We build light electric service vehicles and sell them through dealers to restaurant and grocery chains. Those customers now ask for a four-wheeled sidewalk delivery robot that brings meals over the last few kilometres without a driver.

1. We need 1,000 a year. Our moulding presses take nothing longer than 450 mm, and our press brake can't fold a deep, narrow channel in one piece.
2. It carries 25 kg: one bag of 450 x 400 x 260 mm, or two smaller orders kept apart. Whatever touches the food lifts out for washing.
3. Empty, with its battery, it weighs 70 kg at most.
4. On the move it is at most 800 mm wide and 1,100 mm long, however its wheels stand. It turns round within a 1.2 m circle. Drivers must see it behind parked cars, so something bright tops out between 1.1 and 1.4 m.
5. It drives at 7 km/h on the level, climbs a 1:12 ramp laden, and stands still there, also when power fails.
6. It clears 90 mm on level ground, and keeps all wheels down when one stands on a 40 mm edge.
7. It works a 12-hour shift with 25 km of driving on one 48 V battery, which one person swaps in the street without tools.
8. The cargo space opens by itself for the customer and is locked otherwise. It can't trap a child's finger and never pushes with more than 75 N. A key opens it without power.
9. It works in rain and slush, from -20 to 40 °C.
10. Our navigation kit is fixed: a lidar 112 mm across and 80 high on four M6 screws on a 56 mm circle, six cameras with 14 mm lenses, four ultrasonic sensors, a computer of 130 x 130 x 80 mm, and an LED face of 320 x 160 mm.
11. Bystanders can stop it, and one person can wheel a dead robot away.
12. Dealers' mechanics change tyres, wheel drives and circuit boards with hand tools.

The designer's answer:

The brief allows 70 kg empty and 25 kg of cargo. My first tally of the pieces comes to about 80 kg, so I size for 105 kg laden: 258 N on each wheel, and about 800 N when a wheel drops off an edge. On a 1:12 ramp the weight pulls back with 86 N and rolling takes about 31 N. On wheels of 124.5 mm radius that is 3.6 N m each.

**Turning inside 1.2 m**

This need settles the layout. Steering only the front wheels by 35° on a 660 mm wheelbase gives a circle of about 3 m. Skid steering turns on the spot, but the tyres must slide sideways. At a friction of 0.8 each tyre slides with 206 N. Its drive must supply about 150 N of that, or 19 N m, where 7 is all it can give for long. So all four wheels steer. Each hangs on an arm that swings about a kingpin, with the tyre's middle 106 mm outboard. At 59° all four axle lines meet in the middle and the robot spins within 1.05 m.

Four steering motors would do it, but the two arms of one side always turn by equal and opposite angles. One gearmotor a side therefore drives a double crank and two rods. I give up crabbing sideways for two motors fewer.

The steering's worst case is three wheels pushing the fourth against a kerb: 3 x 22 / 0.1245 = 530 N, times 0.106 m, is 56 N m. The gearmotor is rated at 32 N m for steady work and its gearbox at 80. A kerb struck at speed would ask far more, so the crank sits on a keyed bronze cone, pressed in by four disc springs and set to slip at 70 N m. With the rods square to the crank, that limits the pin force to 70 / 0.045 = 1.6 kN, against 2.4 kN for the gearbox's bearings. At 59° the short rod stands at only 35° to its crank arm, and the force reaches 70 / (0.045 x sin 35°) = 2.7 kN. That is too much, so the gearbox needs stronger bearings before release. The encoder reads the crank itself, so it stays true after a slip.

Arms that swing through 90° rule out drive shafts, so the motors sit in the wheels: gearless, 7 N m rated, 22 peak. The tyres are airless. A 6.5 mm lead leaves through the hollow axle, rises through the kingpin and runs in a wide bow to a sealed socket on the chassis.

**Four wheels on uneven ground**

A rigid frame lifts a wheel on any edge. A spring leg at each wheel would have to steer with the arm. I join front and rear wheel by a side beam that rocks on a cross shaft, ±5.25°, or 30 mm at the wheel. The beam is 76.2 mm square aluminium tube with a 4.76 mm wall, as its 66.7 mm bore takes the 60 mm steering motor upright.

The wheels stand 196 mm outboard of the shaft's supports, so half the weight bends the shaft with 515 N x 0.196 m = 101 N m. On 25.4 mm hardened shafting that is 63 MPa at rest and about 190 at three times the load. Two kingpin bearings 52 mm apart take 258 x 106 / 52 = 526 N each at rest.

Four springs of 27.9 N/mm, 160 mm from the pivot, keep the body level. Fitted they are 51.9 mm long and they work between 37.2 and 66.6. They are 67 when free, so none comes loose. Rubber bump stops meet the deck from 2.8°.

**The body around battery and box**

A narrow tub carries the shaft, with the battery low in it and the electronics above. It is 172 mm wide and 181 deep, which the brake can't fold, so two halves of 3 mm 5052 sheet are welded along the keel. The battery is a drawer at the tail, held by a quarter-turn latch. A pack that comes out upwards would have to pass the customer's meal.

A flat deck closes the tub and carries the cargo box. Bent 1.9 mm frames, a bulkhead and a roof make a closed bay at the front for the computer. The lidar is bolted through one dowelled column to the roof, so no plastic lies in its load path.

A hinged lid of this size would stand up to about 1.2 m and catch the wind. I slide the lid rearward instead. The price is that it reaches about 540 mm behind the tail when open, where someone will lean on it. With 250 N at their ends the two runners see 125 x 572 / 787 = 91 MPa, and about 190 where a stop screw is tapped into them. 6061-T6 would leave 240 / 190 = 1.3, which is thin under a person, so the runners are 7075-T6: it yields at about 480 and leaves 2.5. A lean on one corner, though, puts nearly all 250 N on one runner, and 480 / 380 = 1.3 is thin again: the web must grow deeper or the stop screw move out of it. Someone who sits there can still tip the robot. With the lid open its 785 N act about 20 mm behind the middle, the rear tyres of crossed wheels stand at 421 and the lid's edge hangs at 976, so 785 x 401 / 555 = 567 N there lift the nose. That is less than many grown people weigh, and what keeps them off has to be worked out. A 10 W motor turns a 17-tooth pinion in a rack: 45 N rated, limited to 65. The lid and its runners weigh about 3 kg, so friction and a ramp ask about 10 N at first. Fully open, the lid hangs on the last 114 mm of its runners, and that rises to about 40 N. The drag of the brush comes on top. The slot in the tail follows lid and runners at 3.5 mm, and a sensing edge leads the lid.

**What 1,000 a year pays for**

Arms and hubs run to 4,000 a year, which carries forging dies. Knuckles, runners and guides are cut from extrusions. Sheet parts are laser-cut and bent without tools of their own. The outer panels exceed the 450 mm press, so they are thermoformed in ASA, with a 3 mm wall. Skirts, pods, arm covers and end covers fit the press and are injection-moulded. The cargo box is rotationally moulded and lifts out, and a loose divider splits it.

Stators, magnet rings, gearmotors, bearings, battery and navigation kit are bought. Wheels at 15 A, steering at 7 A and electronics at 5 A make 4 x 15 + 2 x 7 + 5 = 79 A at most, behind an 80 A fuse; how long it bears that in summer heat has to be worked out.

**Standing still without power**

The motors brake the robot, and crossed wheels park it. When power or the stop line falls, relays short the wheel motors, and a backup battery lets the steering cross the wheels. If the steering drive is dead or that battery is flat, the robot creeps on a ramp, by my estimate at 0.12 m/s. I wanted no brakes in four hubs, but a robot that rolls off can hurt someone: two wheels need brakes that springs close without power, of 10 N m each, as 86 x 0.1245 / 2 = 5.4 only just holds 105 kg and the robot will get heavier. How they fit into the hubs has to be worked out and tested. The model that follows doesn't have these brakes yet, nor the stronger gearbox bearings and runners, nor the bigger pack, the hand lever and the second stop button that I ask for below, nor anything that keeps people off the open lid, and each of these holds up its release.

**Assembly and service**

The tub gets its shaft, rails and electronics tray first. Each side is built on the bench, slides on the shaft and is shimmed. The springs stand on the beams, and the deck draws down on them. Upper frame, roof with lidar, panels, lid, tail, belly and battery follow. A tyre comes off after six screws in the hub's side cover. The drive boards lie under two hatches, one below the cargo box and one below the computer. Computer and display come out into the empty cargo bay.

**Check against the brief**

- Cargo: met. The box is 464 x 520 x 300 inside, 442 between its ribs, so the bag's 450 mm lie along the 520 and its 400 across the 442.
- Mass: missed. The tally is about 80 kg against 70. No single piece in it weighs 10 kg. The 7.5 kg pack must grow by about 4 kg, and the brakes add more: can the buyer accept that?
- Size: met. It is 671 x 909 mm with straight wheels, and 734 wide and 1,002 long at the worst steering angles, against 800 and 1,100. The circle is 1.05 m against 1.2, and the flag tops out at 1,260, between 1,100 and 1,400.
- Speed: met at 8 km/h against 7. Ramp: met, 3.6 N m against 7. Standing still: missed without the brakes, as the robot creeps for up to a second until its wheels are crossed, and doesn't stop if the steering is dead; how well crossed wheels hold it is to be tested.
- Clearance: met on unloaded tyres, 100 mm under the arms and 109 under the belly against 90; whether the airless tyres sag by less than the spare 10 is to be tested. On a 40 mm edge each beam rocks 1.7° and a wheel loses about 66 N of its 196, so all stay down.
- Shift: to be tested. Electronics take about 900 Wh in 12 hours and 25 km about 310, out of 1,300. At -20 °C such a pack gives a fifth to two fifths less, so there it is missed: it must hold at least 1,210 / 0.6 = 2,017 Wh, plus what it takes to hold the brakes open. The shaft passes 4 mm above the pack, so the tub must be changed to make room.
- Battery swap: met, by hand, though the bigger pack will weigh about 12 kg.
- Lid: met for locking by a solenoid bolt. Opening by motor is to be tested, as about 40 N and the brush's drag stand against 45 N rated. It pushes with 65 N by its current limit; force and finger safety are to be tested. A key draws the bolt by cable; how easily the lid then slides by hand against its gearmotor is to be tested.
- Weather: to be tested. The panel seams are open joints, so the tub is sealed by itself. The computer's bay is only shielded, as cable grommets and notches in its walls stay open. In the left guide the lid can shrink 1.7 mm and grow 2.5.
- Navigation kit: met, all of it has its place: the lidar on its 56 mm circle, six cameras, four ultrasonic sensors, 130 x 130 x 80 mm for the computer and 320 x 160 for the face.
- Stop button: missed on a ramp until the brakes are in. The only button is at the tail, out of reach from the front, so the nose needs one too; the stopping distance is to be tested. Wheeling away: missed once the backup battery is flat, and to be tested while it has charge, as one hand must hold a button 385 mm above the ground all the way. A hand lever at pushing height must free brakes, wheel motors and steering without current, and only while it is held; how it reaches them has to be worked out.
- Service with hand tools: met for whole wheels. Circuit boards are to be tested, as four drive boards have screws right below the edge of the deck's openings and one lies partly under the bridge between them. Changing a tyre is to be tested, as the magnets pull on the stator when the hub is opened; dealers get a hollow puller, which lets the lead through and guides the axle, so that no finger is caught.

design.py (build123d, millimetres) builds the pieces and their assembly, and ends with product, the parts list, where each made piece names the folder of its shop programs. Its other words: bodies: what moves as one, the first standing still; joins: how the copies of a body hold; joints: a tree, each at 0 in the pose drawn; flexible: thin and springy; stops: copies that meet at the end of a range; loops: pins that close a linkage; couples: gears, screws, belts and cables; rolls: how it runs on the floor; springs: their two ends; cables: drawn only; order: each copy with the way it comes from, and how far; show: about six seconds of the product at work; along: threaded on before the wire is fixed; bends: pressed aside as the other moves; carries: the load of its use; yearly: how many are made in a year; spec: the ratings, loads, sizes and flows of such a product; drives: what moves each axis; tools: tool points with their payload. Part 1 of 5:

FILE: design.py
"""Four-wheeled sidewalk delivery robot. The nose points to -y; the robot's left is +x."""
import functools
import math
from collections import defaultdict

from build123d import *


X, Y, Z = Vector(1, 0, 0), Vector(0, 1, 0), Vector(0, 0, 1)
BOTH = (-1, 1)
THICK, THIN, PLATE, LIGHT = 3.04, 1.9, 4.76, 1.52  # sheet gauges
SKIN, MOULDED, SEAM, GLUE = 3, 2.5, 1.5, 0.2  # formed wall, moulded wall, panel gap, glue line
CLEAR = {3: 3.4, 4: 4.5, 5: 5.5, 6: 6.6, 8: 9, 10: 11}
PITCH = {3: 0.5, 4: 0.7, 5: 0.8, 6: 1, 8: 1.25, 10: 1.5}
CLINCH = {4: (5.4, 7.9, 2), 5: (6.4, 8.7, 2), 6: (8.7, 11, 4)}  # shank, body, height
STANDOFF_D, STANDOFF_L, BOARD_T, BOARD_HOLE = 4.2, 8, 1.6, 3.2


def polar(r, angle, *rest):
    return (r * math.cos(math.radians(angle)), r * math.sin(math.radians(angle)), *rest)


def ring_of(r, count, z, first=0):
    return [polar(r, first + 360 * k / count, z) for k in range(count)]


# Wheel: z runs along the axle, outward from the tyre's middle
WHEEL_R, TYRE_HALF, WHEELBASE, TRACK = 124.5, 27, 660, 604  # a 10 inch tyre
TYRE_HOLES, TYRE_RINGS, TYRE_SIPES = 36, ((102.5, 11), (87.5, 8.5)), 60
HUB_R, BEAD_HALF, BARREL_R, HUB_FACE = 76, 26, 66, 31
CAP_R, CAP_FLOOR, CAP_TOP, CAP_RECESS_R, CAP_GLUE, CAP_DIMPLE = 52, 29, 33.5, 55, 0.1, (11, 0.8)
HUB_SCREWS, HUB_SCREW_R, HUB_RIB_R, COVER_FACE, WEB = 6, 67.5, 4.5, -30, 5.2
ROTOR_R, ROTOR_HALF, MAGNETS = 62, 15, 30
STATOR_R, STATOR_BORE_R, STACK_HALF, COIL_HALF, TEETH = 55, 30, 14, 20, 27
BEARINGS = {"6003": (17, 22.8, 35, 10), "6004": (20, 27, 42, 12), "6005": (25, 32, 47, 12)}  # bore, inner ring, outside, width
SEATS = {size: outside - 0.015 for size, (_, _, outside, _) in BEARINGS.items()}  # the outer rings are pressed into aluminium
OUTER_BEARING_Z, INNER_BEARING_Z, SEAL_Z, COVER_NOSE = 15, -28, -35, -36
O_RING_Z, O_RING_WIDTH, O_RING_ROOT, SPIGOT_END = -22, 2.65, 60.45, -18  # O-ring 120 x 2
CARRIER_SEAT, CARRIER_TOP, CARRIER_SPOKES = 22, 12.7, (60, 180, 300)
AXLE_SHOULDER, AXLE_D, AXLE_FLATS, AXLE_THREAD, AXLE_END, AXLE_BORE, LEAD_HOLE_Z, LEAD_HOLE_D = -38, 17, 15, 14, -84, 8, -8, 6.5
AXLE_WASHER, WAVE_ROOM, WAVE_T = (30, 17, 3), 0.8, 0.25  # a wave washer takes up the bearings' end play
# Three Hall latches lie in the tips of every third tooth, 240 electrical degrees apart and 0.7 from the magnets
HALL_R, HALL_ARC, HALL_ANGLES, HALL_BODY, HALL_AT = (36, 56), 47, (-40, 0, 40), (1.5, 4, 3), STATOR_R - 0.85

# Wheel arm: x runs outward from the kingpin
KINGPIN_X, KINGPIN_Y = 196, WHEELBASE / 2
REACH = TRACK / 2 - KINGPIN_X
ARM_HALF, ARM_TOP, ARM_UNDER, ARM_JAWS, ARM_THROAT = 24, 250, 156, (170, 240), 37
ARM_BACK = [(61, 156, 4), (60, 196, 40), (53.5, 228, 40), (41, 252.2, 5)]
NUT_SEAT, NUT_ROOM, AXLE_NUT = 41, 33, (21, 12.8, 17)  # the nut stands clear of the boss, for an open spanner
BOSS_FROM, BOSS_TO, AXLE_CAP = NUT_SEAT - 2, REACH + AXLE_SHOULDER - AXLE_WASHER[2], (23, 17.5)
LEVER_R, LEVER_ANGLE, LEVER_Z, LEVER_END = 45, 14, 150, -56
LEVER_HOLES = [polar(LEVER_R, 180 + s * LEVER_ANGLE, LEVER_Z) for s in BOTH]
KINGPIN_HEAD, KINGPIN_FLANGE, KINGPIN_BORE, FLANGE_T = 30, 50, 14, 4
KINGPIN_SCREWS, SUNK_HEAD = ring_of(19.5, 3, ARM_TOP), 9.2  # countersunk, as the lead sweeps over them
COVER_SCREWS, COVER_TAP = [(31, s * 12, ARM_TOP) for s in BOTH], 9
COVER_INNER, COVER_HALF, COVER_HEM, COVER_OUTER = -50, 34, 158, 68
# Rows of height, reach and corner radius. The round shoulder passes under the chin at full lock and full bump.
COVER_ROWS = [(COVER_HEM, COVER_OUTER, 11), (182, 67.3, 12), (205, 65.5, 15), (228, 60.5, 18), (252.5, 49.5, 19)]
STEER = (-30, 60)  # toe-out, toe-in

# Side beam and steering, all
BEAM, BEAM_WALL, BEAM_CORNER, BEAM_X, BEAM_Z, BEAM_END = 76.2, 4.763, 3, 152, 205, 272
BEAM_TOP, BEAM_UNDER = BEAM_Z + BEAM / 2, BEAM_Z - BEAM / 2
KNUCKLE, KNUCKLE_R, KNUCKLE_LIP_D, KNUCKLE_COLLAR, KNUCKLE_TAP = 68.2, 29, 38, 74, 20
SOCKET, SOCKET_R, TENON, TENON_PLAY, TENON_LEAD = 67.5, 5, 40, 0.1, 1  # tenon and socket are both milled
KNUCKLE_PORTS = [(BEAM_X - KINGPIN_X + s * 21, BEAM_END - KINGPIN_Y - TENON / 2) for s in BOTH]
PIVOT_BEARINGS, PIVOT_SPACER = (171.5, 223.5), 40
SERVO_Y, SERVO_D, SERVO_L, SERVO_PILOT, SERVO_SHAFT, KEY, KEY_TO, KEY_L = 62, 60, 112, 40, 20, 6, 12.8, 12
SERVO_SCREWS = [(BEAM_X + x, SERVO_Y + y, z) for x, y, z in ring_of(26, 4, BEAM_UNDER, 45)]
CRANK_T, CRANK_ANGLES = 12.7, (166, -23)  # the two angles keep a side's arms equal and opposite within 0.3 degrees
CRANK_PINS = [polar(LEVER_R, a) for a in CRANK_ANGLES]
CRANK_HUB_R, CRANK_TIP, CRANK_HALF = 28, LEVER_R + 10.5, (20, 10)
# The crank sits on a keyed bronze cone, which four disc springs press in with about 3.5 kN. Their screw is set until the crank slips at 70 N m,
# so a kerb's blow puts no more than that, and 1.6 kN, on the gearbox. The encoder reads the crank itself, and stays true after a slip.
CONE_R, CONE_ANGLE, CONE_L, THRUST_WASHER, SERVO_TAP, SERVO_SUNK = 22, 10, 11.5, (46, 20.2, 3), 16, 11.3
DISC, DISC_FITTED, DISCS = (31.5, 16.3, 1.75), 2, 4  # each is 2.45 high when free
CRANK_WASHER, DISC_GUIDE = (31, CLEAR[6], 5), (16, 6.8)
ENCODER_RING, ENCODER_HEAD, ENCODER_GAP = (2 * CRANK_HUB_R, THRUST_WASHER[0] + 0.4, 2.5), (30, 14, 6), 1
ENCODER_HOLES = [(CRANK_HUB_R + ENCODER_GAP + x, 0, 0) for x in (12, 24)]
# One post between the crank's arms ends the steering both ways
STOP_POST, STOP_ACCESS, STOP_ARMS = (28, 16.5), 15, (CRANK_ANGLES[0] + STEER[1], CRANK_ANGLES[1] + STEER[0] + 360)
CRANK_TAPER = math.atan2(CRANK_HALF[0] - CRANK_HALF[1], CRANK_TIP)
STOP_R = (STOP_POST[0] / 2 + CRANK_HALF[0] * math.cos(CRANK_TAPER)) / math.sin(math.radians(STOP_ARMS[1] - STOP_ARMS[0]) / 2 + CRANK_TAPER)
STOP_POST_AT = tuple(Vector(BEAM_X, SERVO_Y, BEAM_UNDER) + polar(STOP_R, sum(STOP_ARMS) / 2))
ENCODER_ANGLE = sum(STOP_ARMS) / 2 - 180
ENCODER_SCREWS = [tuple(Vector(BEAM_X, SERVO_Y, BEAM_UNDER) + polar(r, ENCODER_ANGLE)) for r, _, _ in ENCODER_HOLES]
LEAD_CLIPS = [(BEAM_X + 18, s * 222, BEAM_TOP) for s in BOTH]
BALL_W, WASHER_T, ROD_D, ROD_START = 12, 1.6, 12.7, 30
ROD_Z = LEVER_Z - WASHER_T - BALL_W / 2
ROD_ENDS = [(Vector(BEAM_X + p[0], SERVO_Y + p[1], ROD_Z), Vector(KINGPIN_X + h[0], s * KINGPIN_Y + h[1], ROD_Z))
            for p, h, s in zip(CRANK_PINS, LEVER_HOLES, (1, -1))]
ROD_LENGTHS = [round((b - a).length - 2 * ROD_START, 1) for a, b in ROD_ENDS]
SHAFT_D, SHAFT_LEAD, BUSH_D, BUSH_FLANGE, BUSH_L, BUSH_T, END_PLAY = 25.4, 1.2, 32, 42, 16, 3, 0.2
SHIMS = (37, 26, 1.5)  # each side's pack is picked from 0 to 3 thick, in steps of 0.1, to leave the end play
SHAFT_END = BEAM_X + BEAM / 2 + BUSH_T + END_PLAY + SHIMS[2]
# The springs give 46 N m a degree of pitch; the dry bushes' friction, about 14 N m, ends a nod within one swing
ROCK, SPRING_AT, SPRING_D, SPRING_WIRE, SPRING_COILS, SPRING_FREE, BUFFER = 5.25, (161, 160), 42, 5, 4.5, 67, (30, 18)
# A bump stop near each end of the beam meets the deck beside the tub's flange, and takes the wheel's load before lead or tyre touch the body
BUMP_STOP, BUMP_STOPS = (30, 40), [(BEAM_X - 17, s * 225, BEAM_TOP) for s in BOTH]

# Chassis
TUB_HALF, TUB_UNDER, TUB_FLOOR_END, TUB_END, TUB_FLANGE = 86, 114, 262, 368, 116
TUB_INSIDE, TUB_FLOOR = TUB_HALF - THICK, TUB_UNDER + THICK
DECK_TOP, DECK_HALF, DECK_END = 298, 255, 408
DECK_UNDER = DECK_TOP - THICK
# Welded end walls close the tub. Deck, rails, socket and belly pan are bedded on butyl tape; the pan covers the floor's two spare holes. The battery is a drawer in the rear wall.
WALL_Y, WALL_LEDGE, MOUTH_PLAY = (255, 348), 205, 1.5
# The deck lies 15 above the tub on the free springs. Its screws, 25 long, are through their nuts by then: they guide it, draw it down, and let it up again.
DECK_SCREWS = [(s * 105, y, DECK_TOP) for s in BOTH for y in (-335, -170, 0, 170, 335)]
SPRING_SEATS = [(s * SPRING_AT[0], t * SPRING_AT[1], DECK_UNDER) for s in BOTH for t in BOTH]
HATCHES, HATCH_OPENING, HATCH_HALF, HATCH_LAP = {"front": (-325, -179), "main": (-133, 325)}, 78, 114, 18  # over boards and fuses
FOAM_T, HATCH_UNDER = 2, DECK_TOP + 1.35  # screws every 85 squeeze the foam gaskets by a third, with about 1 N a mm
HATCH_SIDE_SCREWS = [(s * 105, 85 * (k - 3.5), DECK_TOP) for s in BOTH for k in range(8)]
HATCH_END_SCREWS = [(s * 42, y + t * HATCH_LAP / 2, DECK_TOP) for ends in HATCHES.values() for y, t in zip(ends, BOTH) for s in BOTH]
HATCH_SCREWS = HATCH_SIDE_SCREWS + HATCH_END_SCREWS
MOTOR_PORT, MOTOR_PORT_D = (BEAM_X + 4, SERVO_Y - 4, DECK_UNDER), 76  # the steering motor lifts out here
DECK_GROMMET, GROMMET_D, WAY_D, FEED_X = (0, -232, HATCH_UNDER), 40, 20, 7
BLOCK_D, BLOCK_T, BLOCK_SPIGOT, BLOCK_SCREW_R = 62, 10, 40, 25.5
# Each block bears the shaft on a short land, so that its wall may lean by 1.3 degrees; a set screw presses the shaft up against the loaded side, and sealant fills the relief
BLOCK_LAND, BLOCK_PLAY, BLOCK_RELIEF, BLOCK_LEAD = 8.5, 0.2, 27.4, 1
BLOCK_L = BEAM_X - BEAM / 2 - BUSH_T - END_PLAY - TUB_INSIDE
BLOCK_SET_SCREW = BLOCK_L - BLOCK_LEAD - BLOCK_LAND / 2
BLOCK_SCREWS = [(TUB_HALF, y, BEAM_Z + z) for y, z, _ in ring_of(BLOCK_SCREW_R, 4, 0, 45)]
MOTOR_SOCKETS, SOCKET_THREAD, SOCKET_L = [(TUB_HALF, y, 274) for y in (-115, 115, -48)], 16, 10  # front wheel, rear wheel, steering
MOTOR_LEAD, MOTOR_PLUG_D, MOTOR_PLUG_L, CLIP_AT = 6.5, 12, 38, (10.5, 4.6)  # the plug passes through the kingpin and the axle's nut
TRAY_Z, TRAY_END = 240, 335
TRAY_SCREWS = [(TUB_HALF, y, 226) for y in (-300, -80, 80, 300)]
DRIVE_BOARD, POWER_BOARD, BODY_BOARD, BOARD_EDGE = (70, 112), (140, 170), (140, 130), 5
DRIVE_BOARDS = [(39, -274), (39, 274), (39, -150)]  # left front wheel, left rear wheel, left steering; the right side is turned round
MOTOR_PLUG, HALL_PLUG, ENCODER_PLUG, BUS_PLUG, CAN_PLUG = (0, 23), (18, 28), (-18, 28), (14, -49), (-16, -50)
OUTLETS, CAN_BESIDE = [(12, -76), (40, 76), (40, -76)], 14  # on the power board, in the order of the drive boards
BUS_STUDS, STUD_POST, BATTERY_SENSE, RESISTOR_PLUG = [(-14, -36), (10, -36)], (-2, -24, 0), (-60, -22), (14, 76)  # a fifth standoff backs the studs
BODY_FEED, COMPUTER_FEED, COIL_PLUG, CUT_OUT_PLUG = (-16, -76), (-60, -56), (-60, -38), (-6, 44)
CONTACTOR_AT, FUSE_AT, RESISTOR_AT, TRAY_HOLE = (-32, -122), (-62, -180), (39, 150), (-24, -190, TRAY_Z)
CONTACTOR_HOLES, FUSE_HOLES, RESISTOR_HOLES = [(s * 27, 0, 0) for s in BOTH], [(0, s * 25, 0) for s in BOTH], [(s * 18, s * 35, 0) for s in BOTH]
RESISTOR_H, CUT_OUT = 24, (16, 8)  # a thermal switch on the brake resistor
TRAY_UNITS = {"Contactor": (CONTACTOR_AT, CONTACTOR_HOLES), "Main fuse": (FUSE_AT, FUSE_HOLES), "Brake resistor": (RESISTOR_AT, RESISTOR_HOLES)}
BATTERY_HALF, BATTERY_Y, BATTERY_Z, BATTERY_TRAVEL = 63, (-202, 270), (118, 188), 660
BATTERY_FLANGE, BATTERY_SEAL = (79, 200), (8, 5.6)  # the seal's thickness, free and squeezed
# The seal presses the latched pack back on its tongue. It can go 1.5 further, to the rails' ends, and its plug 3 further, so the plug never bottoms.
OVERTRAVEL, PLUG_L, PLUG_SPARE, SOCKET_DEPTH = 1.5, 14, 3, 28
BATTERY_SOCKET_Y = BATTERY_Y[0] - PLUG_SPARE - SOCKET_DEPTH / 2
# A quarter turn of the lockable wing swings the tongue through the tub's cheek, and its ramp draws the pack in along a steel striker. The tongue yields at 1.7 kN, 23 g on the pack.
LATCH_AT, LATCH, LATCH_BARREL, LATCH_RAMP, LATCH_WING = (50, 274, 150), (42, 20, 8), (20, 25, 18), (14, 3.5), (40, 6, 12)
LATCH_SLOT, STRIKER = (270, 286, 138, 180), (LATCH_AT[1] + LATCH[2], 303, 136, 180)
STRIKER_SCREWS = [(TUB_HALF, 295, z) for z in (146, 170)]
TOW_EYES, TOW_EYE_D = [(TUB_HALF, s * 322, 186) for s in BOTH], 18  # outside the end walls, to tow, lift and lash it by
TAIL_WINDOW = (84, 278, 204)
RAIL_X, RAIL_H, RAIL_TONGUE, RAIL_HOLE_X = (64, 79), 13, (58, 7), 71.5
RAIL_SCREW_Y, PAN_SCREW_Y, NOSE_SCREW_Y, RAIL_END = 190, 110, 244, 251
SOCKET_SCREWS = [(s * 20, BATTERY_SOCKET_Y, TUB_UNDER) for s in BOTH]
PAN_UNDER, PAN_FOOT, PAN_KNEE, PAN_TOP = TUB_UNDER - THIN, (215, 142), (261, 190, 252), 290
NOSE_HALF, NOSE_R, NOSE_START, NOSE_SWEEP, NOSE_RETURN = 115, 100, 232, 72, 14

# Shell: rows of height, half width, nose and tail
SHELL = [(240, 270, -368, 412), (254, 271.5, -388, 417), (268, 273, -404, 421), (286, 274.5, -418, 426), (312, 277, -428, 431),
         (345, 279, -431, 434), (380, 280, -430, 435), (418, 280, -427, 435), (455, 280, -424, 435), (493, 280, -421, 435),
         (530, 280, -418, 435), (565, 279.5, -415, 434.5), (593, 277.5, -412, 432.5), (611, 274, -409, 429), (624, 268, -403, 422),
         (633, 259, -395, 413), (638, 248, -385, 402), (641, 235, -372, 389), (645, 215, -352, 370)]
SHELL_HALF, SHELL_TAIL, SHELL_TOP, SHELL_HEM, CHIN = 280, 435, 638, 281, (-401, 266)
TAIL_HEM, HEM_RISE = 291, (355, 395)  # the tail clears a tyre at full lock and full bump
SEAM_TOP_Y, SEAM_LEAN, REAR_SEAM, OPENING_X, OPENING_Y = -287, 0.1, 345, 248, 398
NOSE_PLAN = [(-4.5, -0.75), (-2.4, -0.35), (0, 0), (4, 0.3), (13, 0.56), (30, 0.745), (56, 0.85), (100, 0.92), (160, 0.97)]  # inset from the side, share of the depth
TAIL_PLAN = [(-2.4, -0.4), (0, 0), (3, 0.3), (10, 0.58), (23, 0.8), (43, 0.935), (70, 0.99), (105, 1), (145, 1), (180, 1)]
WINDOW, WINDOW_Z, WINDOW_T = (422, 242, 46), 483, 2
POCKET, POCKET_FLOOR = (394, 216, 34), -381
POD_X, POD_Z, POD_FACE, POD_WALL, POD_GLUE, SONAR_D, SONAR_L = 176, 312, -437, 2, 0.1, 18, 30
SKIRT = [(173, 291), (193, 264), (155, 244)]
SKIRT_TOE, SKIRT_SONAR, SKIRT_SONAR_D, SKIRT_SCREWS = 226, (273, 0, 270), 14, [(PAN_KNEE[0], s * 120, 276) for s in BOTH]
GRILLE_AT, GRILLE, GRILLE_SLOTS, SLOT_W = (-247, 402), (72, 58), 12, 2.381
LAMP_X, LAMP_AT, LAMP = 275.5, (-215, 606), (100, 9)
LENS_D, CAMERA, CAMERA_SCREW, FACE_BARREL = 14, (24, 16, 14), 8, 26.4  # body side, body depth, barrel length
SEALED_HOLE, SLEEVE = 17, (17.6, LENS_D, 14)  # a silicone sleeve seals each lens and the flag's socket in the shell
SIDE_CAMERA, FACE_CAMERA_Z, HUMP_CAMERA = (-253, 560), 565, (-376, 661)
REAR_CAMERAS, STOP_AT, STOP_D = [(s * 110, 545) for s in BOTH], (0, 475), 22
KEY_LOCKS, KEY_LOCK_D = {"Key switch": (75, SHELL_TAIL, 455), "Release lock": (-75, SHELL_TAIL, 455)}, 19  # main switch, and the lid lock's release without power
PUSH_BUTTON_AT = (0, SHELL_TAIL, 385)  # held down, it frees the wheels
TAIL_CONTROLS = {**KEY_LOCKS, "Push button": PUSH_BUTTON_AT}
TAIL_LAMPS, TAIL_LAMP, LAMP_STUB = [(s * 125, SHELL_TAIL, 412) for s in BOTH], (90, 28, 6), (10, 6)  # red, with reflectors
HUMP_BASE, HUMP_TOP, HUMP_REAR, LIDAR_Y, BLISTER = SHELL_TOP + 1, 703, -141, -266, (45, 22)  # a wide, low blister carries the lens
MAST_TOP, MAST_R, LIDAR_R, LIDAR_CAP, HEIGHT = 756, (72, 59.5), 56, 824, 836
GASKET_T, MAST_FOOT = 1, HUMP_TOP + 0.85  # the gasket is squeezed
POST_D, POST_WALL, MAST_HOLE, LIDAR_SCREW_R = 76.2, 3.175, 24, 28
# The lidar is bolted metal to metal on one dowelled column, which also centres post, hump, gasket and mast
COLUMN_D, COLUMN_WALL, COLUMN_HOLE, DOWEL, DOWEL_R, DOWEL_IN = 69.5, 1.8, 70, (4, 10), 29, 6
# The roof is one plate over the whole bay of the electronics, sealed to the hump's rim by a foam strip
ROOF_PLAN = [(110, -387, 200), (197, -377.5, 15), (254, -320.5, 40), (254, HUMP_REAR, 5)]
HUMP_SEAL, HUMP_SEAL_PLAN = (10, 12.5), [(85, -382.5, 600), (208, -364.5, 70), (247, -324, 70), (247, HUMP_REAR - 0.5, 28)]
POLE_AT, POLE_D, POLE_FOOT, POLE_TOP, SOCKET_D, SOCKET_TOP = (140, -198), 6, 655, 1260, LENS_D, 690
SOCKET_SEAL_Z, FERRULE = 664, (14, 16)
FLAG_L, FLAG_H, FLAG_SLOPE, FLAG_T, FLAG_FOLD, CLIP_H, CLIP_L = 128, 190, 46, 0.8, 4.5, 26, 24

# Upper frame, all
FRAME_X, FRAME_FRONT, FRAME_TOP, FRAME_FOOT, REAR_PLATE_Y, SPACER_L = 251, -314, 602, 225, 407, 25
FRAME_INSIDE, FRAME_REAR, REAR_PLATE_TOP = FRAME_X - THIN, REAR_PLATE_Y - THICK, 608.5
FRAME_SCREWS = [(236, y, DECK_TOP) for y in (-240, -70, 90, 250)]
BOSS_L = SHELL_HALF - SKIN - FRAME_X
BOSSES = [(FRAME_X, y, z) for y, z in ((-250, 495), (-110, 400), (-110, 520), (300, 400), (300, 520))]
BULKHEAD_Y, ROOF_UNDER, FACE_Y, FACE_HALF = -156, 628, POCKET_FLOOR + SKIN, 192
# The face plate's wings lap the side frames, on butyl tape, and stand on foam strips: they shut the computer's bay off from the wheel wells. It breathes under the roof's eaves.
WING_X, WING_LAP, WING_Z, WING_SEAL = FRAME_X + THIN, (-292, 525), (DECK_TOP + 4.4, ROOF_UNDER - 4), (10, 6)
FLANGE_HALF = FACE_HALF - 6
WING_Y, WING_SCREWS = FACE_Y + WING_X - FACE_HALF, [(FRAME_X, -302, z) for z in (335, 505)]
BULKHEAD_FACE, SERVICE_Y, ROOF_TOP = BULKHEAD_Y - THIN, BULKHEAD_Y + THIN, ROOF_UNDER + THIN
BULKHEAD_SCREWS = [(FRAME_X, -172, z) for z in (330, 560)]
SERVICE_OPENING, SERVICE_LAP = (-186, 186, 326, 586), (20, 14)  # the computer's plate comes out into the cargo bay
SERVICE_SCREWS = [(s * 197, BULKHEAD_Y, z) for s in BOTH for z in (335, 455, 575)]
ROOF_SCREWS = [(s * 70, y, ROOF_UNDER) for y in (-172, -361) for s in BOTH]
FACE_FOOT_SCREWS = [(s * 150, -363, DECK_TOP) for s in BOTH]
FACE_SCREWS = [(s * 176, FACE_Y, z) for s in BOTH for z in (412, 550)]
REAR_SCREWS = [(236, FRAME_REAR, z) for z in (330, 570)]
TAIL_SCREWS = [(s * 160, REAR_PLATE_Y, z) for s in BOTH for z in (380, 510)]
LIDAR_SCREWS = [(x, LIDAR_Y + y, z) for x, y, z in ring_of(LIDAR_SCREW_R, 4, ROOF_UNDER, 45)]
BRACKET_Y = HUMP_CAMERA[0] + CAMERA[1] + FACE_BARREL
BRACKET_SCREWS = [(s * 9, BRACKET_Y + 17, ROOF_TOP) for s in BOTH]
DISPLAY, DISPLAY_Z, LED_PITCH, LED = (320, 160, 14), 470, 10, (7, 1)  # a P10 LED module
# Display and face camera stand on a plate of their own, and come out backwards through the service opening
DISPLAY_Y, DISPLAY_PLATE, DISPLAY_PLAY, DISPLAY_PLUG_X, DISPLAY_RECESS = FACE_Y + THIN, (338, 246), 3.5, 72, (110, 148)
DISPLAY_SCREWS = [(s * 140, DISPLAY_Y, DISPLAY_Z + t * 60) for s in BOTH for t in BOTH]
DISPLAY_PLATE_SCREWS = [(s * 90, DISPLAY_Y, WINDOW_Z + t * 116) for s in BOTH for t in BOTH]
COAX_WAY, REAR_WAYS = 8, [(s * 190, REAR_PLATE_Y, z) for s, (_, z) in zip(BOTH, REAR_CAMERAS)]
# Units on the service plate: centre, size, and the spacing of their tapped holes
COMPUTER, ROUTER, BACKUP = ((-105, 400), (130, 130, 66), (110, 110)), ((110, 535), (110, 80, 28), (90, 0)), ((-110, 535), (100, 60, 40), (80, 0))
BODY_BOARD_AT = (110, 420)
# Plugs on the body board; those of a pair are given for the left side
BODY_PLUGS = {"supply": (-46, -56), "key": (46, -56), "computer": (-46, 57), "lock": (44, 57), "edge": (-59, -12), "lid motor": (-59, 2), "display": (-60, 22), "stop": (60, -16), "open": (61, 4), "shut": (61, 20),
              "backup": (-61, 42), "push": (0, 57), "lidar": (0, -56)}
PAIRED_PLUGS = {"speaker": (12, -57), "front sonar": (26, -57), "lamp": (16, 57), "side sonar": (30, 57), "tail lamp": (16, -44)}
ANTENNA_AT, ROOF_HOLE = (-100, LIDAR_Y), (-52, -320, ROOF_UNDER)

# Lid and cargo box. The open lid, its rack and the runners' tongues stand clear of the box, so that this lifts straight out.
LID_UNDER, LID_HALF, LID_Y, LID_T = 616, 247.5, (-146, 423), 6
LID_TOP, SLOT_GAP = LID_UNDER + LID_T, 3.5  # the lid is smooth on both faces, and its slot in the tail follows it and the rack too closely for a child's finger
# A sensing edge leads the lid, so it is first to touch a hand anywhere in the opening, and turns the lid back. A coiled cord beside the box brings its signal to the frame
EDGE_DEPTH, EDGE_LIP, CORD_WAY, CORD_WAY_D = 7, (6, 0.8), (FRAME_X, 90, 430), 16
MODULE, PINION_TEETH, RACK, RACK_Y = 1.5, 17, 12.7, (LID_Y[0], LID_Y[1] + 2)
# Each runner has a flange in the guide, a deep web that bears a lean of 250 N on the open lid at 90 MPa, and a rib at its edge
RUNNER_X, RUNNER_Y, RUNNER_T, WEB_W, WEB_UNDER, RUNNER_RIB = (240, 257), (-305, 381), 6.35, 6, 591, (3, 2)
RUNNER_UNDER, RUNNER_MIDDLE, WEB_X = LID_UNDER - RUNNER_T, sum(RUNNER_Y) / 2, RUNNER_X[0] + WEB_W / 2
RUNNER_TAP, STOP_TAP, STOP_HEAD = 8.5, 9.5, 7  # a screw head under each web meets the bulkhead when the lid is shut and the rear plate when it is open
LID_STOP, LID_TRAVEL = (WEB_X, BULKHEAD_Y + STOP_HEAD / 2, WEB_UNDER), FRAME_REAR - BULKHEAD_Y - STOP_HEAD
TRAVEL_TEETH = round(LID_TRAVEL / (math.pi * MODULE))
LID_SCREWS, LID_SLOT = [(WEB_X, LID_Y[0] + 16 + 112 * k, LID_UNDER) for k in range(5)], (4.763, 7)  # slots let the lid grow along its runners
GUIDE_SCREWS = [(FRAME_X, y, 580) for y in (-236, -30, 170, 272, 350)]
# One round hole locates each guide, and slots let it shrink and grow along the frame. Its flange screws go in with thread-locker, at 0.3 N m
GUIDE_HOLE, GUIDE_SLOT = GUIDE_SCREWS[3], (4.763, 9)
GUIDE_SLOTS = [p for p in GUIDE_SCREWS if p != GUIDE_HOLE]
GUIDE_LEG, GUIDE_LIP, GUIDE_Y, GUIDE_PLAY = 4, 5, (-303, 362), 0.3
GUIDE_FLOAT = (1.7, 2.5)  # the right guide locates the lid; in the left one it can shrink in frost and grow in the sun by this much
SEAL_HALF, SEAL_W, SEAL_T = RUNNER_X[0] - 3, 10, 4.5  # the shut lid squeezes it by a third
RACK_PITCH_Z = LID_UNDER - RACK + MODULE
PINION_AT = (412, RACK_PITCH_Z - MODULE * PINION_TEETH / 2)
LID_MOTOR_X, LID_MOTOR_SHAFT = -13, 6
KEEPER_Z, KEEPER_PLAY, KEEPER_GROOVE = LID_UNDER - 6, 0.35, 3  # a lip of the motor's bracket holds the rack in mesh
RACK_SCREWS, RACK_SUNK = [(0, RACK_Y[0] + 14 + 84 * k, LID_UNDER) for k in range(7)], 5.6
MOTOR_SCREWS = [(LID_MOTOR_X, PINION_AT[0], PINION_AT[1] + s * 10) for s in BOTH]
MOTOR_BRACKET_SCREWS = [(x, REAR_PLATE_Y, 556) for x in (6, 26)]
LOCK_Y, LOCK_REACH, LOCK_STROKE, LOCK_NOTCH, UNIT_SCREW_Z = -285, 6, 8, (7.94, 8), 563
LOCK_AT, LOCK_HOLES = (FRAME_INSIDE - LOCK_REACH, LOCK_Y), [(-6.5, -16, 0), (6.5, 4, 0)]
# Two Hall switches see one magnet in the right runner's tip, and are blind to the aluminium round them
MAGNET, MAGNET_PLAY, MAGNET_Y = (4, 6), 0.1, RUNNER_Y[0] + 7
END_SENSORS, SENSOR_TOP = {"shut": MAGNET_Y, "open": MAGNET_Y + LID_TRAVEL}, WEB_UNDER - 5
CARGO, BOX_UNDER, BOX_Y, BOX_DRAFT, BOX_NOTCH = (464, 520, 300), DECK_TOP + 5.6, 126.5, 0.5, (24, 9)
# Above its shoulder the box draws in again, which leaves 4 a side to the runners. Two cones on its centre line, one in a round dimple and one in a long one, centre it whatever its size
BOX_SHOULDER, BOX_PIN, PIN_DRAFT, PIN_Y, PIN_PLAY, PIN_SLIDE = 268, (11, 12), 14, 130, 0.3, 4
BOX_NECK = math.degrees(math.atan(BOX_SHOULDER * math.tan(math.radians(BOX_DRAFT)) / (CARGO[2] + SKIN - BOX_SHOULDER)))
BOX_PINS, PIN_TAP = [(0, BOX_Y + s * PIN_Y, HATCH_UNDER + LIGHT) for s in BOTH], 7.6
BOX_HOLES = [(s * 40, BOX_UNDER + CARGO[2] - 30) for s in BOTH]  # finger holes
# A brush on the box's rim closes it against the lid. Rain that passes the lid's edges falls outside it and drains by the deck's rear slot
BRUSH_CLIP, BRUSH_BEND = (0.8, 8), 1
DIVIDER_Y, DIVIDER_T, DIVIDER_H, BOX_RIB_Y, BOX_RIB_R = 35, 4, 250, 17, (11, 9)  # the divider stands between ribs in the box's walls


def seam_y(z):
    return SEAM_TOP_Y - SEAM_LEAN * (SHELL_TOP - z)


def mirrored(points):
    return [(s * p[0], *p[1:]) for s in BOTH for p in points]


def turned_round(points):
    return [(s * x, s * y, z) for s in BOTH for x, y, z in points]


def board_holes(size):
    return [(s * (size[0] / 2 - BOARD_EDGE), t * (size[1] / 2 - BOARD_EDGE), 0) for s in BOTH for t in BOTH] + ([STUD_POST] if size == POWER_BOARD else [])


def unit_holes(unit, y):
    (x, z), _, (across, up) = unit
    return sorted({(x + s * across / 2, y, z + t * up / 2) for s in BOTH for t in BOTH})


def pair(point, way, half):
    return [tuple(Vector(point) + way * s * half) for s in BOTH]


TRAY_STANDOFFS = turned_round([(x + u, y + v, TRAY_Z) for x, y in DRIVE_BOARDS for u, v, _ in board_holes(DRIVE_BOARD)]) + [(u, v, TRAY_Z) for u, v, _ in board_holes(POWER_BOARD)]
BODY_STANDOFFS = [(BODY_BOARD_AT[0] + u, SERVICE_Y, BODY_BOARD_AT[1] + v) for u, v, _ in board_holes(BODY_BOARD)]


# Sketches and features that many pieces share
def outline(points):
    """A face with corners (x, y), or (x, y, radius) where they are round."""
    corners, edges, ends = [Vector(p[0], p[1]) for p in points], [], []
    for k, p in enumerate(points):
        at, radius = corners[k], p[2] if len(p) > 2 else 0
        back, on = (corners[k - 1] - at).normalized(), (corners[(k + 1) % len(points)] - at).normalized()
        half = math.radians(back.get_angle(on)) / 2
        run = radius / math.tan(half) if radius else 0
        middle = at + (back + on).normalized() * (radius / math.sin(half) - radius) if radius else None
        ends.append((at + back * run, middle, at + on * run))
    for (start, middle, end), (following, _, _) in zip(ends, ends[1:] + ends[:1]):
        if middle is not None:
            edges.append(Edge.make_three_point_arc(start, middle, end))
        if (following - end).length > 1e-6:
            edges.append(Edge.make_line(end, following))
    face = Face(Wire(edges))
    return face if face.normal_at().Z > 0 else -face


def rect(x0, x1, y0, y1, r=0):
    return outline([(x0, y0, r), (x1, y0, r), (x1, y1, r), (x0, y1, r)])


def centred(x, y, w, h, r=0):
    return rect(x - w / 2, x + w / 2, y - h / 2, y + h / 2, r)


def symmetric(half):
    """An outline from its right half."""
    return outline(half + [(-p[0], *p[1:]) for p in reversed(half)])


def strip(points, t):
    """The section of a bent sheet: the metal lies left of the line, and the inside radius is one thickness."""
    line = [Vector(*p) for p in points]
    ways = [(b - a).normalized() for a, b in zip(line, line[1:])]
    near, far = [], []
    for at, a, b in zip(line, ways[:1] + ways, ways + ways[-1:]):
        inside = at + Z.cross(a + b) * (t / (1 + a.dot(b)))
        turn = a.cross(b).Z
        radii = (0, 0) if abs(turn) < 1e-9 else (2 * t, t) if turn > 0 else (t, 2 * t)
        near.append((at.X, at.Y, radii[0]))
        far.append((inside.X, inside.Y, radii[1]))
    return outline(near + far[::-1])


def across(axis, at):
    """The sketch plane square to an axis: (y, z) across x, (x, z) across y, (x, y) across z."""
    return {"x": Plane.YZ.offset(at), "y": Plane.XZ.offset(-at), "z": Plane.XY.offset(at)}[axis]


def slab(axis, sketch, start, end, mode=Mode.ADD):
    """Extrudes a sketch along an axis, from one coordinate to another."""
    way = {"x": X, "y": Y, "z": Z}[axis] * math.copysign(1, end - start)
    return extrude(across(axis, start) * sketch, amount=abs(end - start), dir=way, mode=mode)


def lathe(profile, mode=Mode.ADD):
    """Revolves a profile of (radius, z) about the z axis."""
    return revolve(Plane.XZ * outline(profile), Axis.Z, mode=mode)


def pins(points, way, d, length, mode=Mode.ADD):
    add([Solid.make_cylinder(d / 2, length, Plane(Vector(p), z_dir=way)) for p in points], mode=mode)


def holes(points, way, d, depth):
    pins(points, way, d, depth, Mode.SUBTRACT)


def punch(points, way, d, reach=4):
    """Holes through the sheet that lies at these points."""
    holes([Vector(p) - way * reach for p in points], way, d, 2 * reach)


def tapped(points, way, d, depth):
    """Blind tapped holes; the drill goes three pitches deeper."""
    holes(points, way, d, depth)
    holes(points, way, d - PITCH[d], depth + 3 * PITCH[d])


def spur_outline(teeth, module, backlash):
    pitch_r = module * teeth / 2
    base_r, tip_r, root_r = pitch_r * math.cos(math.radians(20)), pitch_r + module, pitch_r - 1.25 * module
    involute = lambda r: math.tan(a := math.acos(base_r / r)) - a
    half = lambda r: math.degrees((math.pi * module / 2 - backlash) / (2 * pitch_r) + involute(pitch_r) - involute(max(r, base_r)))
    radii = [base_r + (tip_r - base_r) * f for f in (0, 0.15, 0.4, 0.7, 1)]
    edges = []
    for k in range(teeth):
        at, step = 360 * k / teeth, 360 / teeth
        rise, fall = ([polar(r, at + s * half(r)) for r in radii] for s in BOTH)
        root = [polar(root_r, at + a) for a in (-half(root_r), half(root_r), step / 2, step - half(root_r))]
        edges += [Edge.make_line(root[0], rise[0]), Edge.make_spline(rise), Edge.make_three_point_arc(rise[-1], polar(tip_r, at), fall[-1]),
                  Edge.make_spline(fall[::-1]), Edge.make_line(fall[0], root[1]), Edge.make_three_point_arc(*root[1:])]
    return Face(Wire(edges))


# The shell
def lofted(grid, wall, closed=False):
    """A smooth solid through level rows of points, or the room inside its wall."""
    rows = []
    for j, row in enumerate(grid):
        moved, n = [], len(row)
        for i, p in enumerate(row):
            along = row[(i + 1) % n] - row[i - 1] if closed else row[min(i + 1, n - 1)] - row[max(i - 1, 0)]
            up = (grid[min(j + 1, len(grid) - 1)][i] - p).normalized() if j + 1 < len(grid) else Vector()
            up += (p - grid[j - 1][i]).normalized() if j else Vector()
            moved.append((p - along.cross(up).normalized() * wall, up))
        level = sum(p.Z for p, _ in moved) / n
        rows.append([p + up * ((level - p.Z) / up.Z) for p, up in moved])
    middle = grid[len(grid) // 2]
    knots = [0]
    for a, b in zip(middle, middle[1:] + middle[:closed]):
        knots.append(knots[-1] + (b - a).length)
    wires = [Wire([Edge.make_spline(row, periodic=closed, parameters=knots)] + ([] if closed else [Edge.make_line(row[-1], row[0])])) for row in rows]
    return Solid.make_loft(wires)


@functools.cache
def nose_body(wall=0):
    grid = []
    for z, half, nose, _ in SHELL:
        seam = seam_y(z)
        side = [Vector(half - inset, seam + (nose - seam) * share, z) for inset, share in NOSE_PLAN]
        grid.append([Vector(-p.X, p.Y, z) for p in side] + [Vector(0, nose, z)] + side[::-1])
    return lofted(grid, wall)


@functools.cache
def tail_body(wall=0):
    grid = []
    for z, half, _, tail in SHELL:
        side = [Vector(half - inset, REAR_SEAM + (tail - REAR_SEAM) * share, z) for inset, share in TAIL_PLAN]
        grid.append(side + [Vector(0, tail, z)] + [Vector(-p.X, p.Y, z) for p in side[::-1]])
    return lofted(grid, wall)


def side_section(wall=0, inner=200):
    """The left flank across y, closed on the inside."""
    rows = [(half, z) for z, half, _, _ in SHELL[:-1]]
    flank = Edge.make_spline(rows)
    spots = [flank.param_at_point(p) for p in rows]
    points = [flank.position_at(u) + Z.cross(flank.tangent_at(u)) * wall for u in spots]
    corners = [points[-1], Vector(inner, points[-1].Y + 3), Vector(inner, points[0].Y - 6), points[0]]
    return Face(Wire([Edge.make_spline(points), *(Edge.make_line(a, b) for a, b in zip(corners, corners[1:]))]))


def pod(side, wall):
    with BuildPart() as part:
        loft([across("y", -385) * centred(side * POD_X, POD_Z - 3, 96 - 2.2 * wall, 74 - 2.2 * wall, 22 - wall),
              across("y", POD_FACE + wall) * centred(side * POD_X, POD_Z, 46 - 1.3 * wall, 44 - 1.3 * wall, 16 - 0.7 * wall)])
        fillet(part.edges().group_by(Axis.Y)[0], 9 - wall)
    return part.part


def make_pod(side):
    """A cover bonded to the chin; its sensor reaches through the shell and locates it."""
    body, room = pod(side, 0), pod(side, POD_WALL)
    with BuildPart() as part:
        add(body)
        add([room, Pos(0, -POD_GLUE) * nose_body()], mode=Mode.SUBTRACT)
        punch([(side * POD_X, POD_FACE, POD_Z)], Y, SONAR_D + 0.3)
    return part.part


def make_left_pod():
    return make_pod(1)


def make_right_pod():
    return make_pod(-1)


@functools.cache
def face_body(wall=0):
    """The nose with the pocket for the display."""
    w, h, r = POCKET
    with BuildPart() as pocket:
        extrude(across("y", POCKET_FLOOR + wall) * centred(0, WINDOW_Z, w - 4 + 2 * wall, h - 4 + 2 * wall, r + wall), amount=60, dir=-Y, taper=-3)
        fillet(pocket.edges().group_by(Axis.Y)[-1], 3.2 + wall)
    with BuildPart() as part:
        add(nose_body(wall))
        add(pocket.part, mode=Mode.SUBTRACT)
        face = max(part.faces(), key=lambda f: f.area)
        fillet(face.inner_wires()[0].edges(), 6 - wall)
    return part.part


def front_trim():
    """The front shell as seen from the side."""
    foot = seam_y(SHELL_HEM) - SEAM / 2
    fall = (SHELL_HEM - 2 - CHIN[1]) / (foot - CHIN[0])
    return [(seam_y(SHELL_TOP) - SEAM / 2, SHELL_TOP), (-450, SHELL_TOP), (-450, CHIN[1] - fall * (450 + CHIN[0])), (foot - 2 * SEAM_LEAN, SHELL_HEM - 2)]


def display_opening():
    """The way for display and face camera, in (x, z)."""
    play, r = DISPLAY_PLAY, 8
    half, low, high, lens = DISPLAY[0] / 2 + play, DISPLAY_Z - DISPLAY[1] / 2 - play, DISPLAY_Z + DISPLAY[1] / 2 + play, CAMERA[0] / 2 + play
    return symmetric([(half, low, r), (half, high, r), (lens, high, r), (lens, FACE_CAMERA_Z + lens, r)])


def make_front_shell():
    with BuildPart() as part:
        add(face_body())
        slab("x", outline(front_trim()), -300, 300, Mode.INTERSECT)
        add(face_body(SKIN), mode=Mode.SUBTRACT)
        slab("z", symmetric(HUMP_SEAL_PLAN), ROOF_TOP, SHELL_TOP + 1, Mode.SUBTRACT)
        holes([(s * POD_X, POD_FACE, POD_Z) for s in BOTH], Y, SONAR_D + 0.5, 35)
        punch(FACE_SCREWS, Y, CLEAR[5])
        slab("y", display_opening(), POCKET_FLOOR - 1, FACE_Y + 1, Mode.SUBTRACT)
    return part.part


def window_outline():
    return centred(0, WINDOW_Z, *WINDOW)


def make_window():
    with BuildPart() as part:
        add(Pos(0, -WINDOW_T - GLUE) * nose_body())
        slab("y", window_outline(), -450, -370, Mode.INTERSECT)
        add(Pos(0, -GLUE) * nose_body(), mode=Mode.SUBTRACT)
        holes([(0, -450, FACE_CAMERA_Z)], Y, SEALED_HOLE, 60)
    return part.part


def lid_slot():
    low, r = LID_UNDER - SLOT_GAP, 6.4
    flange, wide = RUNNER_UNDER - RUNNER_RIB[1] - SLOT_GAP, RUNNER_X[1] + SLOT_GAP
    rack, inner, outer = RACK / 2 + SLOT_GAP, RUNNER_X[0] - SLOT_GAP, RUNNER_X[0] + WEB_W + SLOT_GAP
    web = [(inner, low), (inner, WEB_UNDER - SLOT_GAP, r), (outer, WEB_UNDER - SLOT_GAP, r), (outer, flange)]
    return symmetric([(rack, LID_UNDER - RACK - SLOT_GAP, r), (rack, low), *web, (wide, flange, r), (wide, LID_TOP + SLOT_GAP, r)])


def bay_opening():
    return rect(-OPENING_X, OPENING_X, 200, OPENING_Y, 32)

def make_rear_shell():
    seam = REAR_SEAM + SEAM / 2
    with BuildPart() as part:
        add(tail_body())
        slab("x", outline([(seam, SHELL_HEM), (HEM_RISE[0], SHELL_HEM), (HEM_RISE[1], TAIL_HEM), (450, TAIL_HEM), (450, SHELL_TOP), (seam, SHELL_TOP)]), -300, 300, Mode.INTERSECT)
        add(tail_body(SKIN), mode=Mode.SUBTRACT)
        slab("z", bay_opening(), SHELL_TOP - 12, SHELL_TOP + 1, Mode.SUBTRACT)
        slab("y", lid_slot(), REAR_SEAM + 15, 450, Mode.SUBTRACT)
        punch([(x, SHELL_TAIL, z) for x, _, z in TAIL_SCREWS], Y, CLEAR[5])
        punch([(x, SHELL_TAIL, z) for x, z in REAR_CAMERAS], Y, SEALED_HOLE, 6)
        punch([(STOP_AT[0], SHELL_TAIL, STOP_AT[1])], Y, STOP_D + 0.5)
        punch(TAIL_CONTROLS.values(), Y, KEY_LOCK_D + 0.5)
        punch(TAIL_LAMPS, Y, LAMP_STUB[0] + 0.5)
    return part.part


def side_outline():
    """The side panel in (y, z), with the notch for the skirt."""
    (top_y, top_z), (tip_y, tip_z), _ = SKIRT
    notch = [(SKIRT_TOE, SHELL_HEM, 8), (tip_y + SEAM, tip_z + 1), (top_y + SEAM / 2, top_z + SEAM, 5)]
    return outline([(seam_y(660) + SEAM / 2, 660), (REAR_SEAM - SEAM / 2, 660), (REAR_SEAM - SEAM / 2, SHELL_HEM), *notch,
                    *[(-p[0], *p[1:]) for p in notch[::-1]], (seam_y(SHELL_HEM - 2) + SEAM / 2, SHELL_HEM - 2)])


def grille_slots():
    w, h = GRILLE
    rows = [h * (k / (GRILLE_SLOTS - 1) - 0.5) for k in range(GRILLE_SLOTS)]
    return [centred(GRILLE_AT[0], GRILLE_AT[1] + z, w - (10 if abs(z) > h / 2 - 1 else 0), SLOT_W, SLOT_W / 2) for z in rows]


def lamp_slot(play=0.1):
    return centred(*LAMP_AT, LAMP[0] + 2 * play, LAMP[1] + 2 * play, LAMP[1] / 2 + play)


@functools.cache
def make_left_panel():
    with BuildPart() as part:
        slab("y", side_section(), -340, 360)
        slab("y", side_section(SKIN, 190), -350, 370, Mode.SUBTRACT)
        slab("x", side_outline(), OPENING_X, 300, Mode.INTERSECT)
        slab("x", Sketch(grille_slots() + [lamp_slot()]), 260, 285, Mode.SUBTRACT)
        punch([(SHELL_HALF, *SIDE_CAMERA)], X, SEALED_HOLE, 8)
    return part.part


def make_right_panel():
    with BuildPart() as part:
        add(make_left_panel())
        mirror(about=Plane.YZ, mode=Mode.REPLACE)
    return part.part


def make_skirt():
    with BuildPart() as part:
        slab("y", side_section(), -210, 210)
        slab("y", side_section(MOULDED, 190), -220, 220, Mode.SUBTRACT)
        slab("x", symmetric([(y, z, 4) for y, z in SKIRT]), 263, 285, Mode.INTERSECT)
        for x, y, z in SKIRT_SCREWS:
            add(Solid.make_cone(3.5, 3.8, 11.5, Plane((x, y, z), z_dir=X)))
        holes(SKIRT_SCREWS, X, 2.8, 10.5)
        punch([SKIRT_SONAR], X, SKIRT_SONAR_D + 0.3, 8)  # the sensor lies flush, in the shell's colour
    return part.part


@functools.cache
def hump_body(wall=0):
    """A low pyramid that rounds into the mast's foot."""
    base = [(0, -384), (71, -382), (143, -375), (196, -365), (227, -347), (243, -318), (248, -280), (249, -230), (249, -185), (245, -158),
            (227, -144), (184, HUMP_REAR), (122, HUMP_REAR), (61, HUMP_REAR), (0, HUMP_REAR)]
    angles = [-90, -76, -61, -47, -35, -23, -10, 5, 20, 32, 43, 54, 66, 78, 90]
    rows = [(HUMP_BASE - 8, -0.02), (HUMP_BASE, 0), (HUMP_BASE + 7, 0.06), (658, 0.25), (670.5, 0.46), (683, 0.67), (694, 0.85), (700, 0.955), (HUMP_TOP + 2, 1.06)]
    grid = []
    for z, share in rows:
        half = [Vector(x, y, z) * (1 - share) + (Vector(polar(MAST_R[0] + 4, a, z)) + Y * LIDAR_Y) * share for (x, y), a in zip(base, angles)]
        grid.append(half + [Vector(-p.X, p.Y, z) for p in half[-2:0:-1]])
    with BuildPart() as blister:
        with BuildSketch():
            Ellipse(BLISTER[0] - wall, BLISTER[1] - wall)
            split(bisect_by=Plane.XZ, keep=Keep.BOTTOM)
        revolve(axis=Axis.X)
    with BuildPart() as part:
        add(lofted(grid, wall, closed=True))
        split(bisect_by=across("z", HUMP_TOP - wall), keep=Keep.BOTTOM)
        with Locations((0, HUMP_CAMERA[0] + BLISTER[1] - 1, HUMP_CAMERA[1] - 7)):
            add(blister.part)
    return part.part


def make_hump():
    with BuildPart() as part:
        add(hump_body())
        split(bisect_by=across("z", HUMP_BASE), keep=Keep.TOP)
        add(hump_body(SKIN), mode=Mode.SUBTRACT)
        holes([(0, -390, HUMP_CAMERA[1])], Y, SEALED_HOLE, 34)
        punch([(0, LIDAR_Y, HUMP_TOP)], Z, COLUMN_HOLE)
        holes([(*POLE_AT, HUMP_BASE)], Z, SEALED_HOLE, 70)
    return part.part


MAST_H = MAST_TOP - MAST_FOOT


def make_mast_gasket():
    with BuildPart() as part:
        with BuildSketch():
            Circle(MAST_R[0] - 0.5)
            Circle(COLUMN_HOLE / 2, mode=Mode.SUBTRACT)
        extrude(amount=GASKET_T)
    return part.part


def make_mast():
    foot, top = MAST_R
    with BuildPart() as part:
        lathe([(COLUMN_HOLE / 2, MAST_H - SKIN), (top - 2.4, MAST_H - SKIN, 1.5), (foot - SKIN, 0), (foot, 0), (top, MAST_H, 2), (COLUMN_HOLE / 2, MAST_H)])
    return part.part


def make_mast_post():
    with BuildPart() as part:
        Cylinder(POST_D / 2, HUMP_TOP - SKIN - ROOF_TOP, align=(Align.CENTER, Align.CENTER, Align.MIN))
        Hole(POST_D / 2 - POST_WALL)
    return part.part


COLUMN_L = MAST_TOP - ROOF_TOP


def column_section():
    with BuildSketch() as section:
        Circle(COLUMN_D / 2)
        Circle(COLUMN_D / 2 - COLUMN_WALL, mode=Mode.SUBTRACT)
        with PolarLocations(LIDAR_SCREW_R, 4, 45):
            Circle(CLEAR[6] / 2 + 2.2)
        with PolarLocations(DOWEL_R, 2):
            Circle(DOWEL[0] / 2 + 2.8)
        fillet([v for v in section.vertices() if abs(math.hypot(v.X, v.Y) - COLUMN_D / 2 + COLUMN_WALL) < 1e-6], 1)
        with PolarLocations(LIDAR_SCREW_R, 4, 45):
            Circle(CLEAR[6] / 2, mode=Mode.SUBTRACT)
    return section.sketch


def make_mast_spacer():
    section = column_section()
    with BuildPart() as part:
        extrude(section, amount=COLUMN_L)
        for z, way in ((0, Z), (COLUMN_L, -Z)):
            holes(ring_of(DOWEL_R, 2, z), way, DOWEL[0], DOWEL_IN + 1)
    return part.part


def make_panel_boss():
    with BuildPart() as part:
        lathe([(0, 0), (20, 0), (20, 2), (4.6, 2, 1), (4.2, BOSS_L), (1.7, BOSS_L), (1.55, BOSS_L - 15), (0, BOSS_L - 15)])
        lathe([(0, 0), (2.6, 0), (2.3, BOSS_L - 17), (0, BOSS_L - 17)], Mode.SUBTRACT)
        for angle in (0, 90, 180, 270):
            loft([Rot(0, 0, angle) * across("z", 1) * rect(3, 16, -0.9, 0.9), Rot(0, 0, angle) * across("z", BOSS_L - 6) * rect(3, 5, -0.6, 0.6)])
    return part.part


def nose_path(inset=0.0, past=0.0):
    """The line of the nose cover in (y, z): a flat, an arc and a slope."""
    centre = Vector(-TUB_FLOOR_END, TUB_UNDER - MOULDED + NOSE_R)
    arc = [centre + Vector(polar(NOSE_R - inset, -90 - NOSE_SWEEP * f)) for f in (0, 0.5, 1)]
    way = Vector(polar(1, 180 - NOSE_SWEEP))
    return Vector(-NOSE_START + past, arc[0].Y), arc, arc[2] + way * ((DECK_TOP + 20 - arc[2].Y) / way.Y)


def nose_sweep(section, past=0.0):
    start, arc, end = nose_path(0, past)
    path = Plane.YZ * Wire([Edge.make_line(start, arc[0]), Edge.make_three_point_arc(*arc), Edge.make_line(arc[2], end)])
    return Solid.sweep(across("y", start.X) * Pos(0, start.Y) * section, path)


def nose_section(wall=0.0, rise=NOSE_RETURN):
    flare = math.tan(math.radians(20))
    half = lambda h: NOSE_HALF - (NOSE_RETURN - h) * flare - wall * math.hypot(1, flare)
    return symmetric([(half(wall), wall, 10 - wall), (half(rise), rise)])


@functools.cache
def make_nose_cover():
    with BuildPart() as part:
        add(nose_sweep(nose_section()))
        add(nose_sweep(nose_section(MOULDED, NOSE_RETURN + 2), 2), mode=Mode.SUBTRACT)
        split(bisect_by=across("z", DECK_TOP), keep=Keep.BOTTOM)
        punch([(s * RAIL_HOLE_X, -NOSE_SCREW_Y, TUB_UNDER) for s in BOTH], Z, CLEAR[5])
    return part.part


def tail_window():
    half, near, top = TAIL_WINDOW
    with BuildPart() as room:
        extrude(across("z", top) * rect(-half, half, -400, -near, 8), amount=top - 100, dir=-Z, taper=-1)
    return room.part


def make_tail_cover():
    """The nose cover with a window for the battery"""
    cover, window = make_nose_cover(), tail_window()
    with BuildPart() as part:
        add(cover)
        add(window, mode=Mode.SUBTRACT)
    return part.part


def pan_section():
    half = [(PAN_FOOT[0], PAN_UNDER), (PAN_KNEE[0], PAN_KNEE[2]), (PAN_KNEE[0], PAN_TOP)]
    return [(-x, z) for x, z in half[::-1]] + half


def make_belly_pan():
    foot, knee, knee_z = PAN_FOOT[1], PAN_KNEE[1], PAN_KNEE[2]
    tongue = NOSE_START - 2
    with BuildPart() as part:
        slab("y", strip(pan_section(), THIN), -foot, foot)
        for s in BOTH:
            up = Vector(s * (PAN_KNEE[0] - PAN_FOOT[0]), 0, knee_z - PAN_UNDER)
            wing = Plane((s * PAN_FOOT[0], 0, PAN_UNDER), x_dir=Y, z_dir=Y.cross(up.normalized()))
            extrude(wing * symmetric([(foot, 8), (knee - 2, up.length - 9, 3), (foot, up.length - 4)]), amount=THIN, dir=wing.z_dir * -s)
        slab("z", symmetric([(160, foot), (NOSE_HALF - 6, foot + 30, 20), (NOSE_HALF - 6, tongue, 4)]), PAN_UNDER, TUB_UNDER)
        slab("z", symmetric([(160, -foot), (NOSE_HALF - 6, -foot - 30, 20), (NOSE_HALF - 6, -tongue, 4)]), PAN_UNDER, TUB_UNDER)
        punch(mirrored([(RAIL_HOLE_X, s * PAN_SCREW_Y, TUB_UNDER) for s in BOTH]), Z, CLEAR[5])
        punch(mirrored([(RAIL_HOLE_X, s * RAIL_SCREW_Y, TUB_UNDER) for s in BOTH]) + SOCKET_SCREWS, Z, 12)
        punch(mirrored(SKIRT_SCREWS), X, 4)
        punch(mirrored([(PAN_KNEE[0], *SKIRT_SONAR[1:])]), X, 20)
    return part.part


def flag_vee(length, out=0.0):
    """The outer line of the two wings in plan, from the pole's axis; they stand square to each other."""
    apex = Vector(0, FLAG_FOLD - out * math.sqrt(2))
    return [tuple(p)[:2] for p in (apex + Vector(polar(length + out, 135)), apex, apex + Vector(polar(length + out, 45)))]


def make_flag():
    wing = outline([(-2, 0), (FLAG_L, 0, 16), (FLAG_L, FLAG_SLOPE - FLAG_H, 16), (14, -FLAG_H, 12), (-2, -FLAG_H)])
    with BuildPart() as part:
        slab("z", strip(flag_vee(FLAG_L), FLAG_T), -FLAG_H, 0)
        for angle in (45, 135):
            extrude(Plane((0, FLAG_FOLD, 0), x_dir=polar(1, angle, 0), z_dir=polar(1, angle - 90, 0)) * (rect(5, FLAG_L + 5, -FLAG_H - 5, 5) - wing), amount=3, both=True, mode=Mode.SUBTRACT)
    return part.part


def make_flag_clip():
    (left, fold, right), outer = flag_vee(CLIP_L, 0.1), flag_vee(CLIP_L, 2.6)
    with BuildPart() as part:
        extrude(outline([(*fold, 1.7), left, outer[0], (-5.5, 6.3, 3), (-5.5, -5.5, 5), (5.5, -5.5, 5), (5.5, 6.3, 3), outer[2], right]), amount=CLIP_H / 2, both=True, taper=0.5)
        lathe([(0, -CLIP_H), (POLE_D / 2 + 0.35, -CLIP_H), (POLE_D / 2 + 0.05, 0), (POLE_D / 2 + 0.35, CLIP_H), (0, CLIP_H)], Mode.SUBTRACT)
    return part.part


def make_flag_ferrule():
    (d, h), r = FERRULE, POLE_D / 2
    with BuildPart() as part:
        lathe([(r + 0.05, 0), (r + 1.2, 0), (d / 2, h - 3, 2), (d / 2 - 0.1, h, 1), (r + 0.3, h)])
    return part.part


def make_flag_socket():
    top, r = SOCKET_TOP - ROOF_TOP, SOCKET_D / 2
    with BuildPart() as part:
        lathe([(0, 0), (r, 0), (r, top - 6), (r - 2, top), (0, top)])
        holes([(0, 0, top)], -Z, POLE_D + 0.1, SOCKET_TOP - POLE_FOOT)
        tapped([(0, 0, 0)], Z, 6, 13)
    return part.part
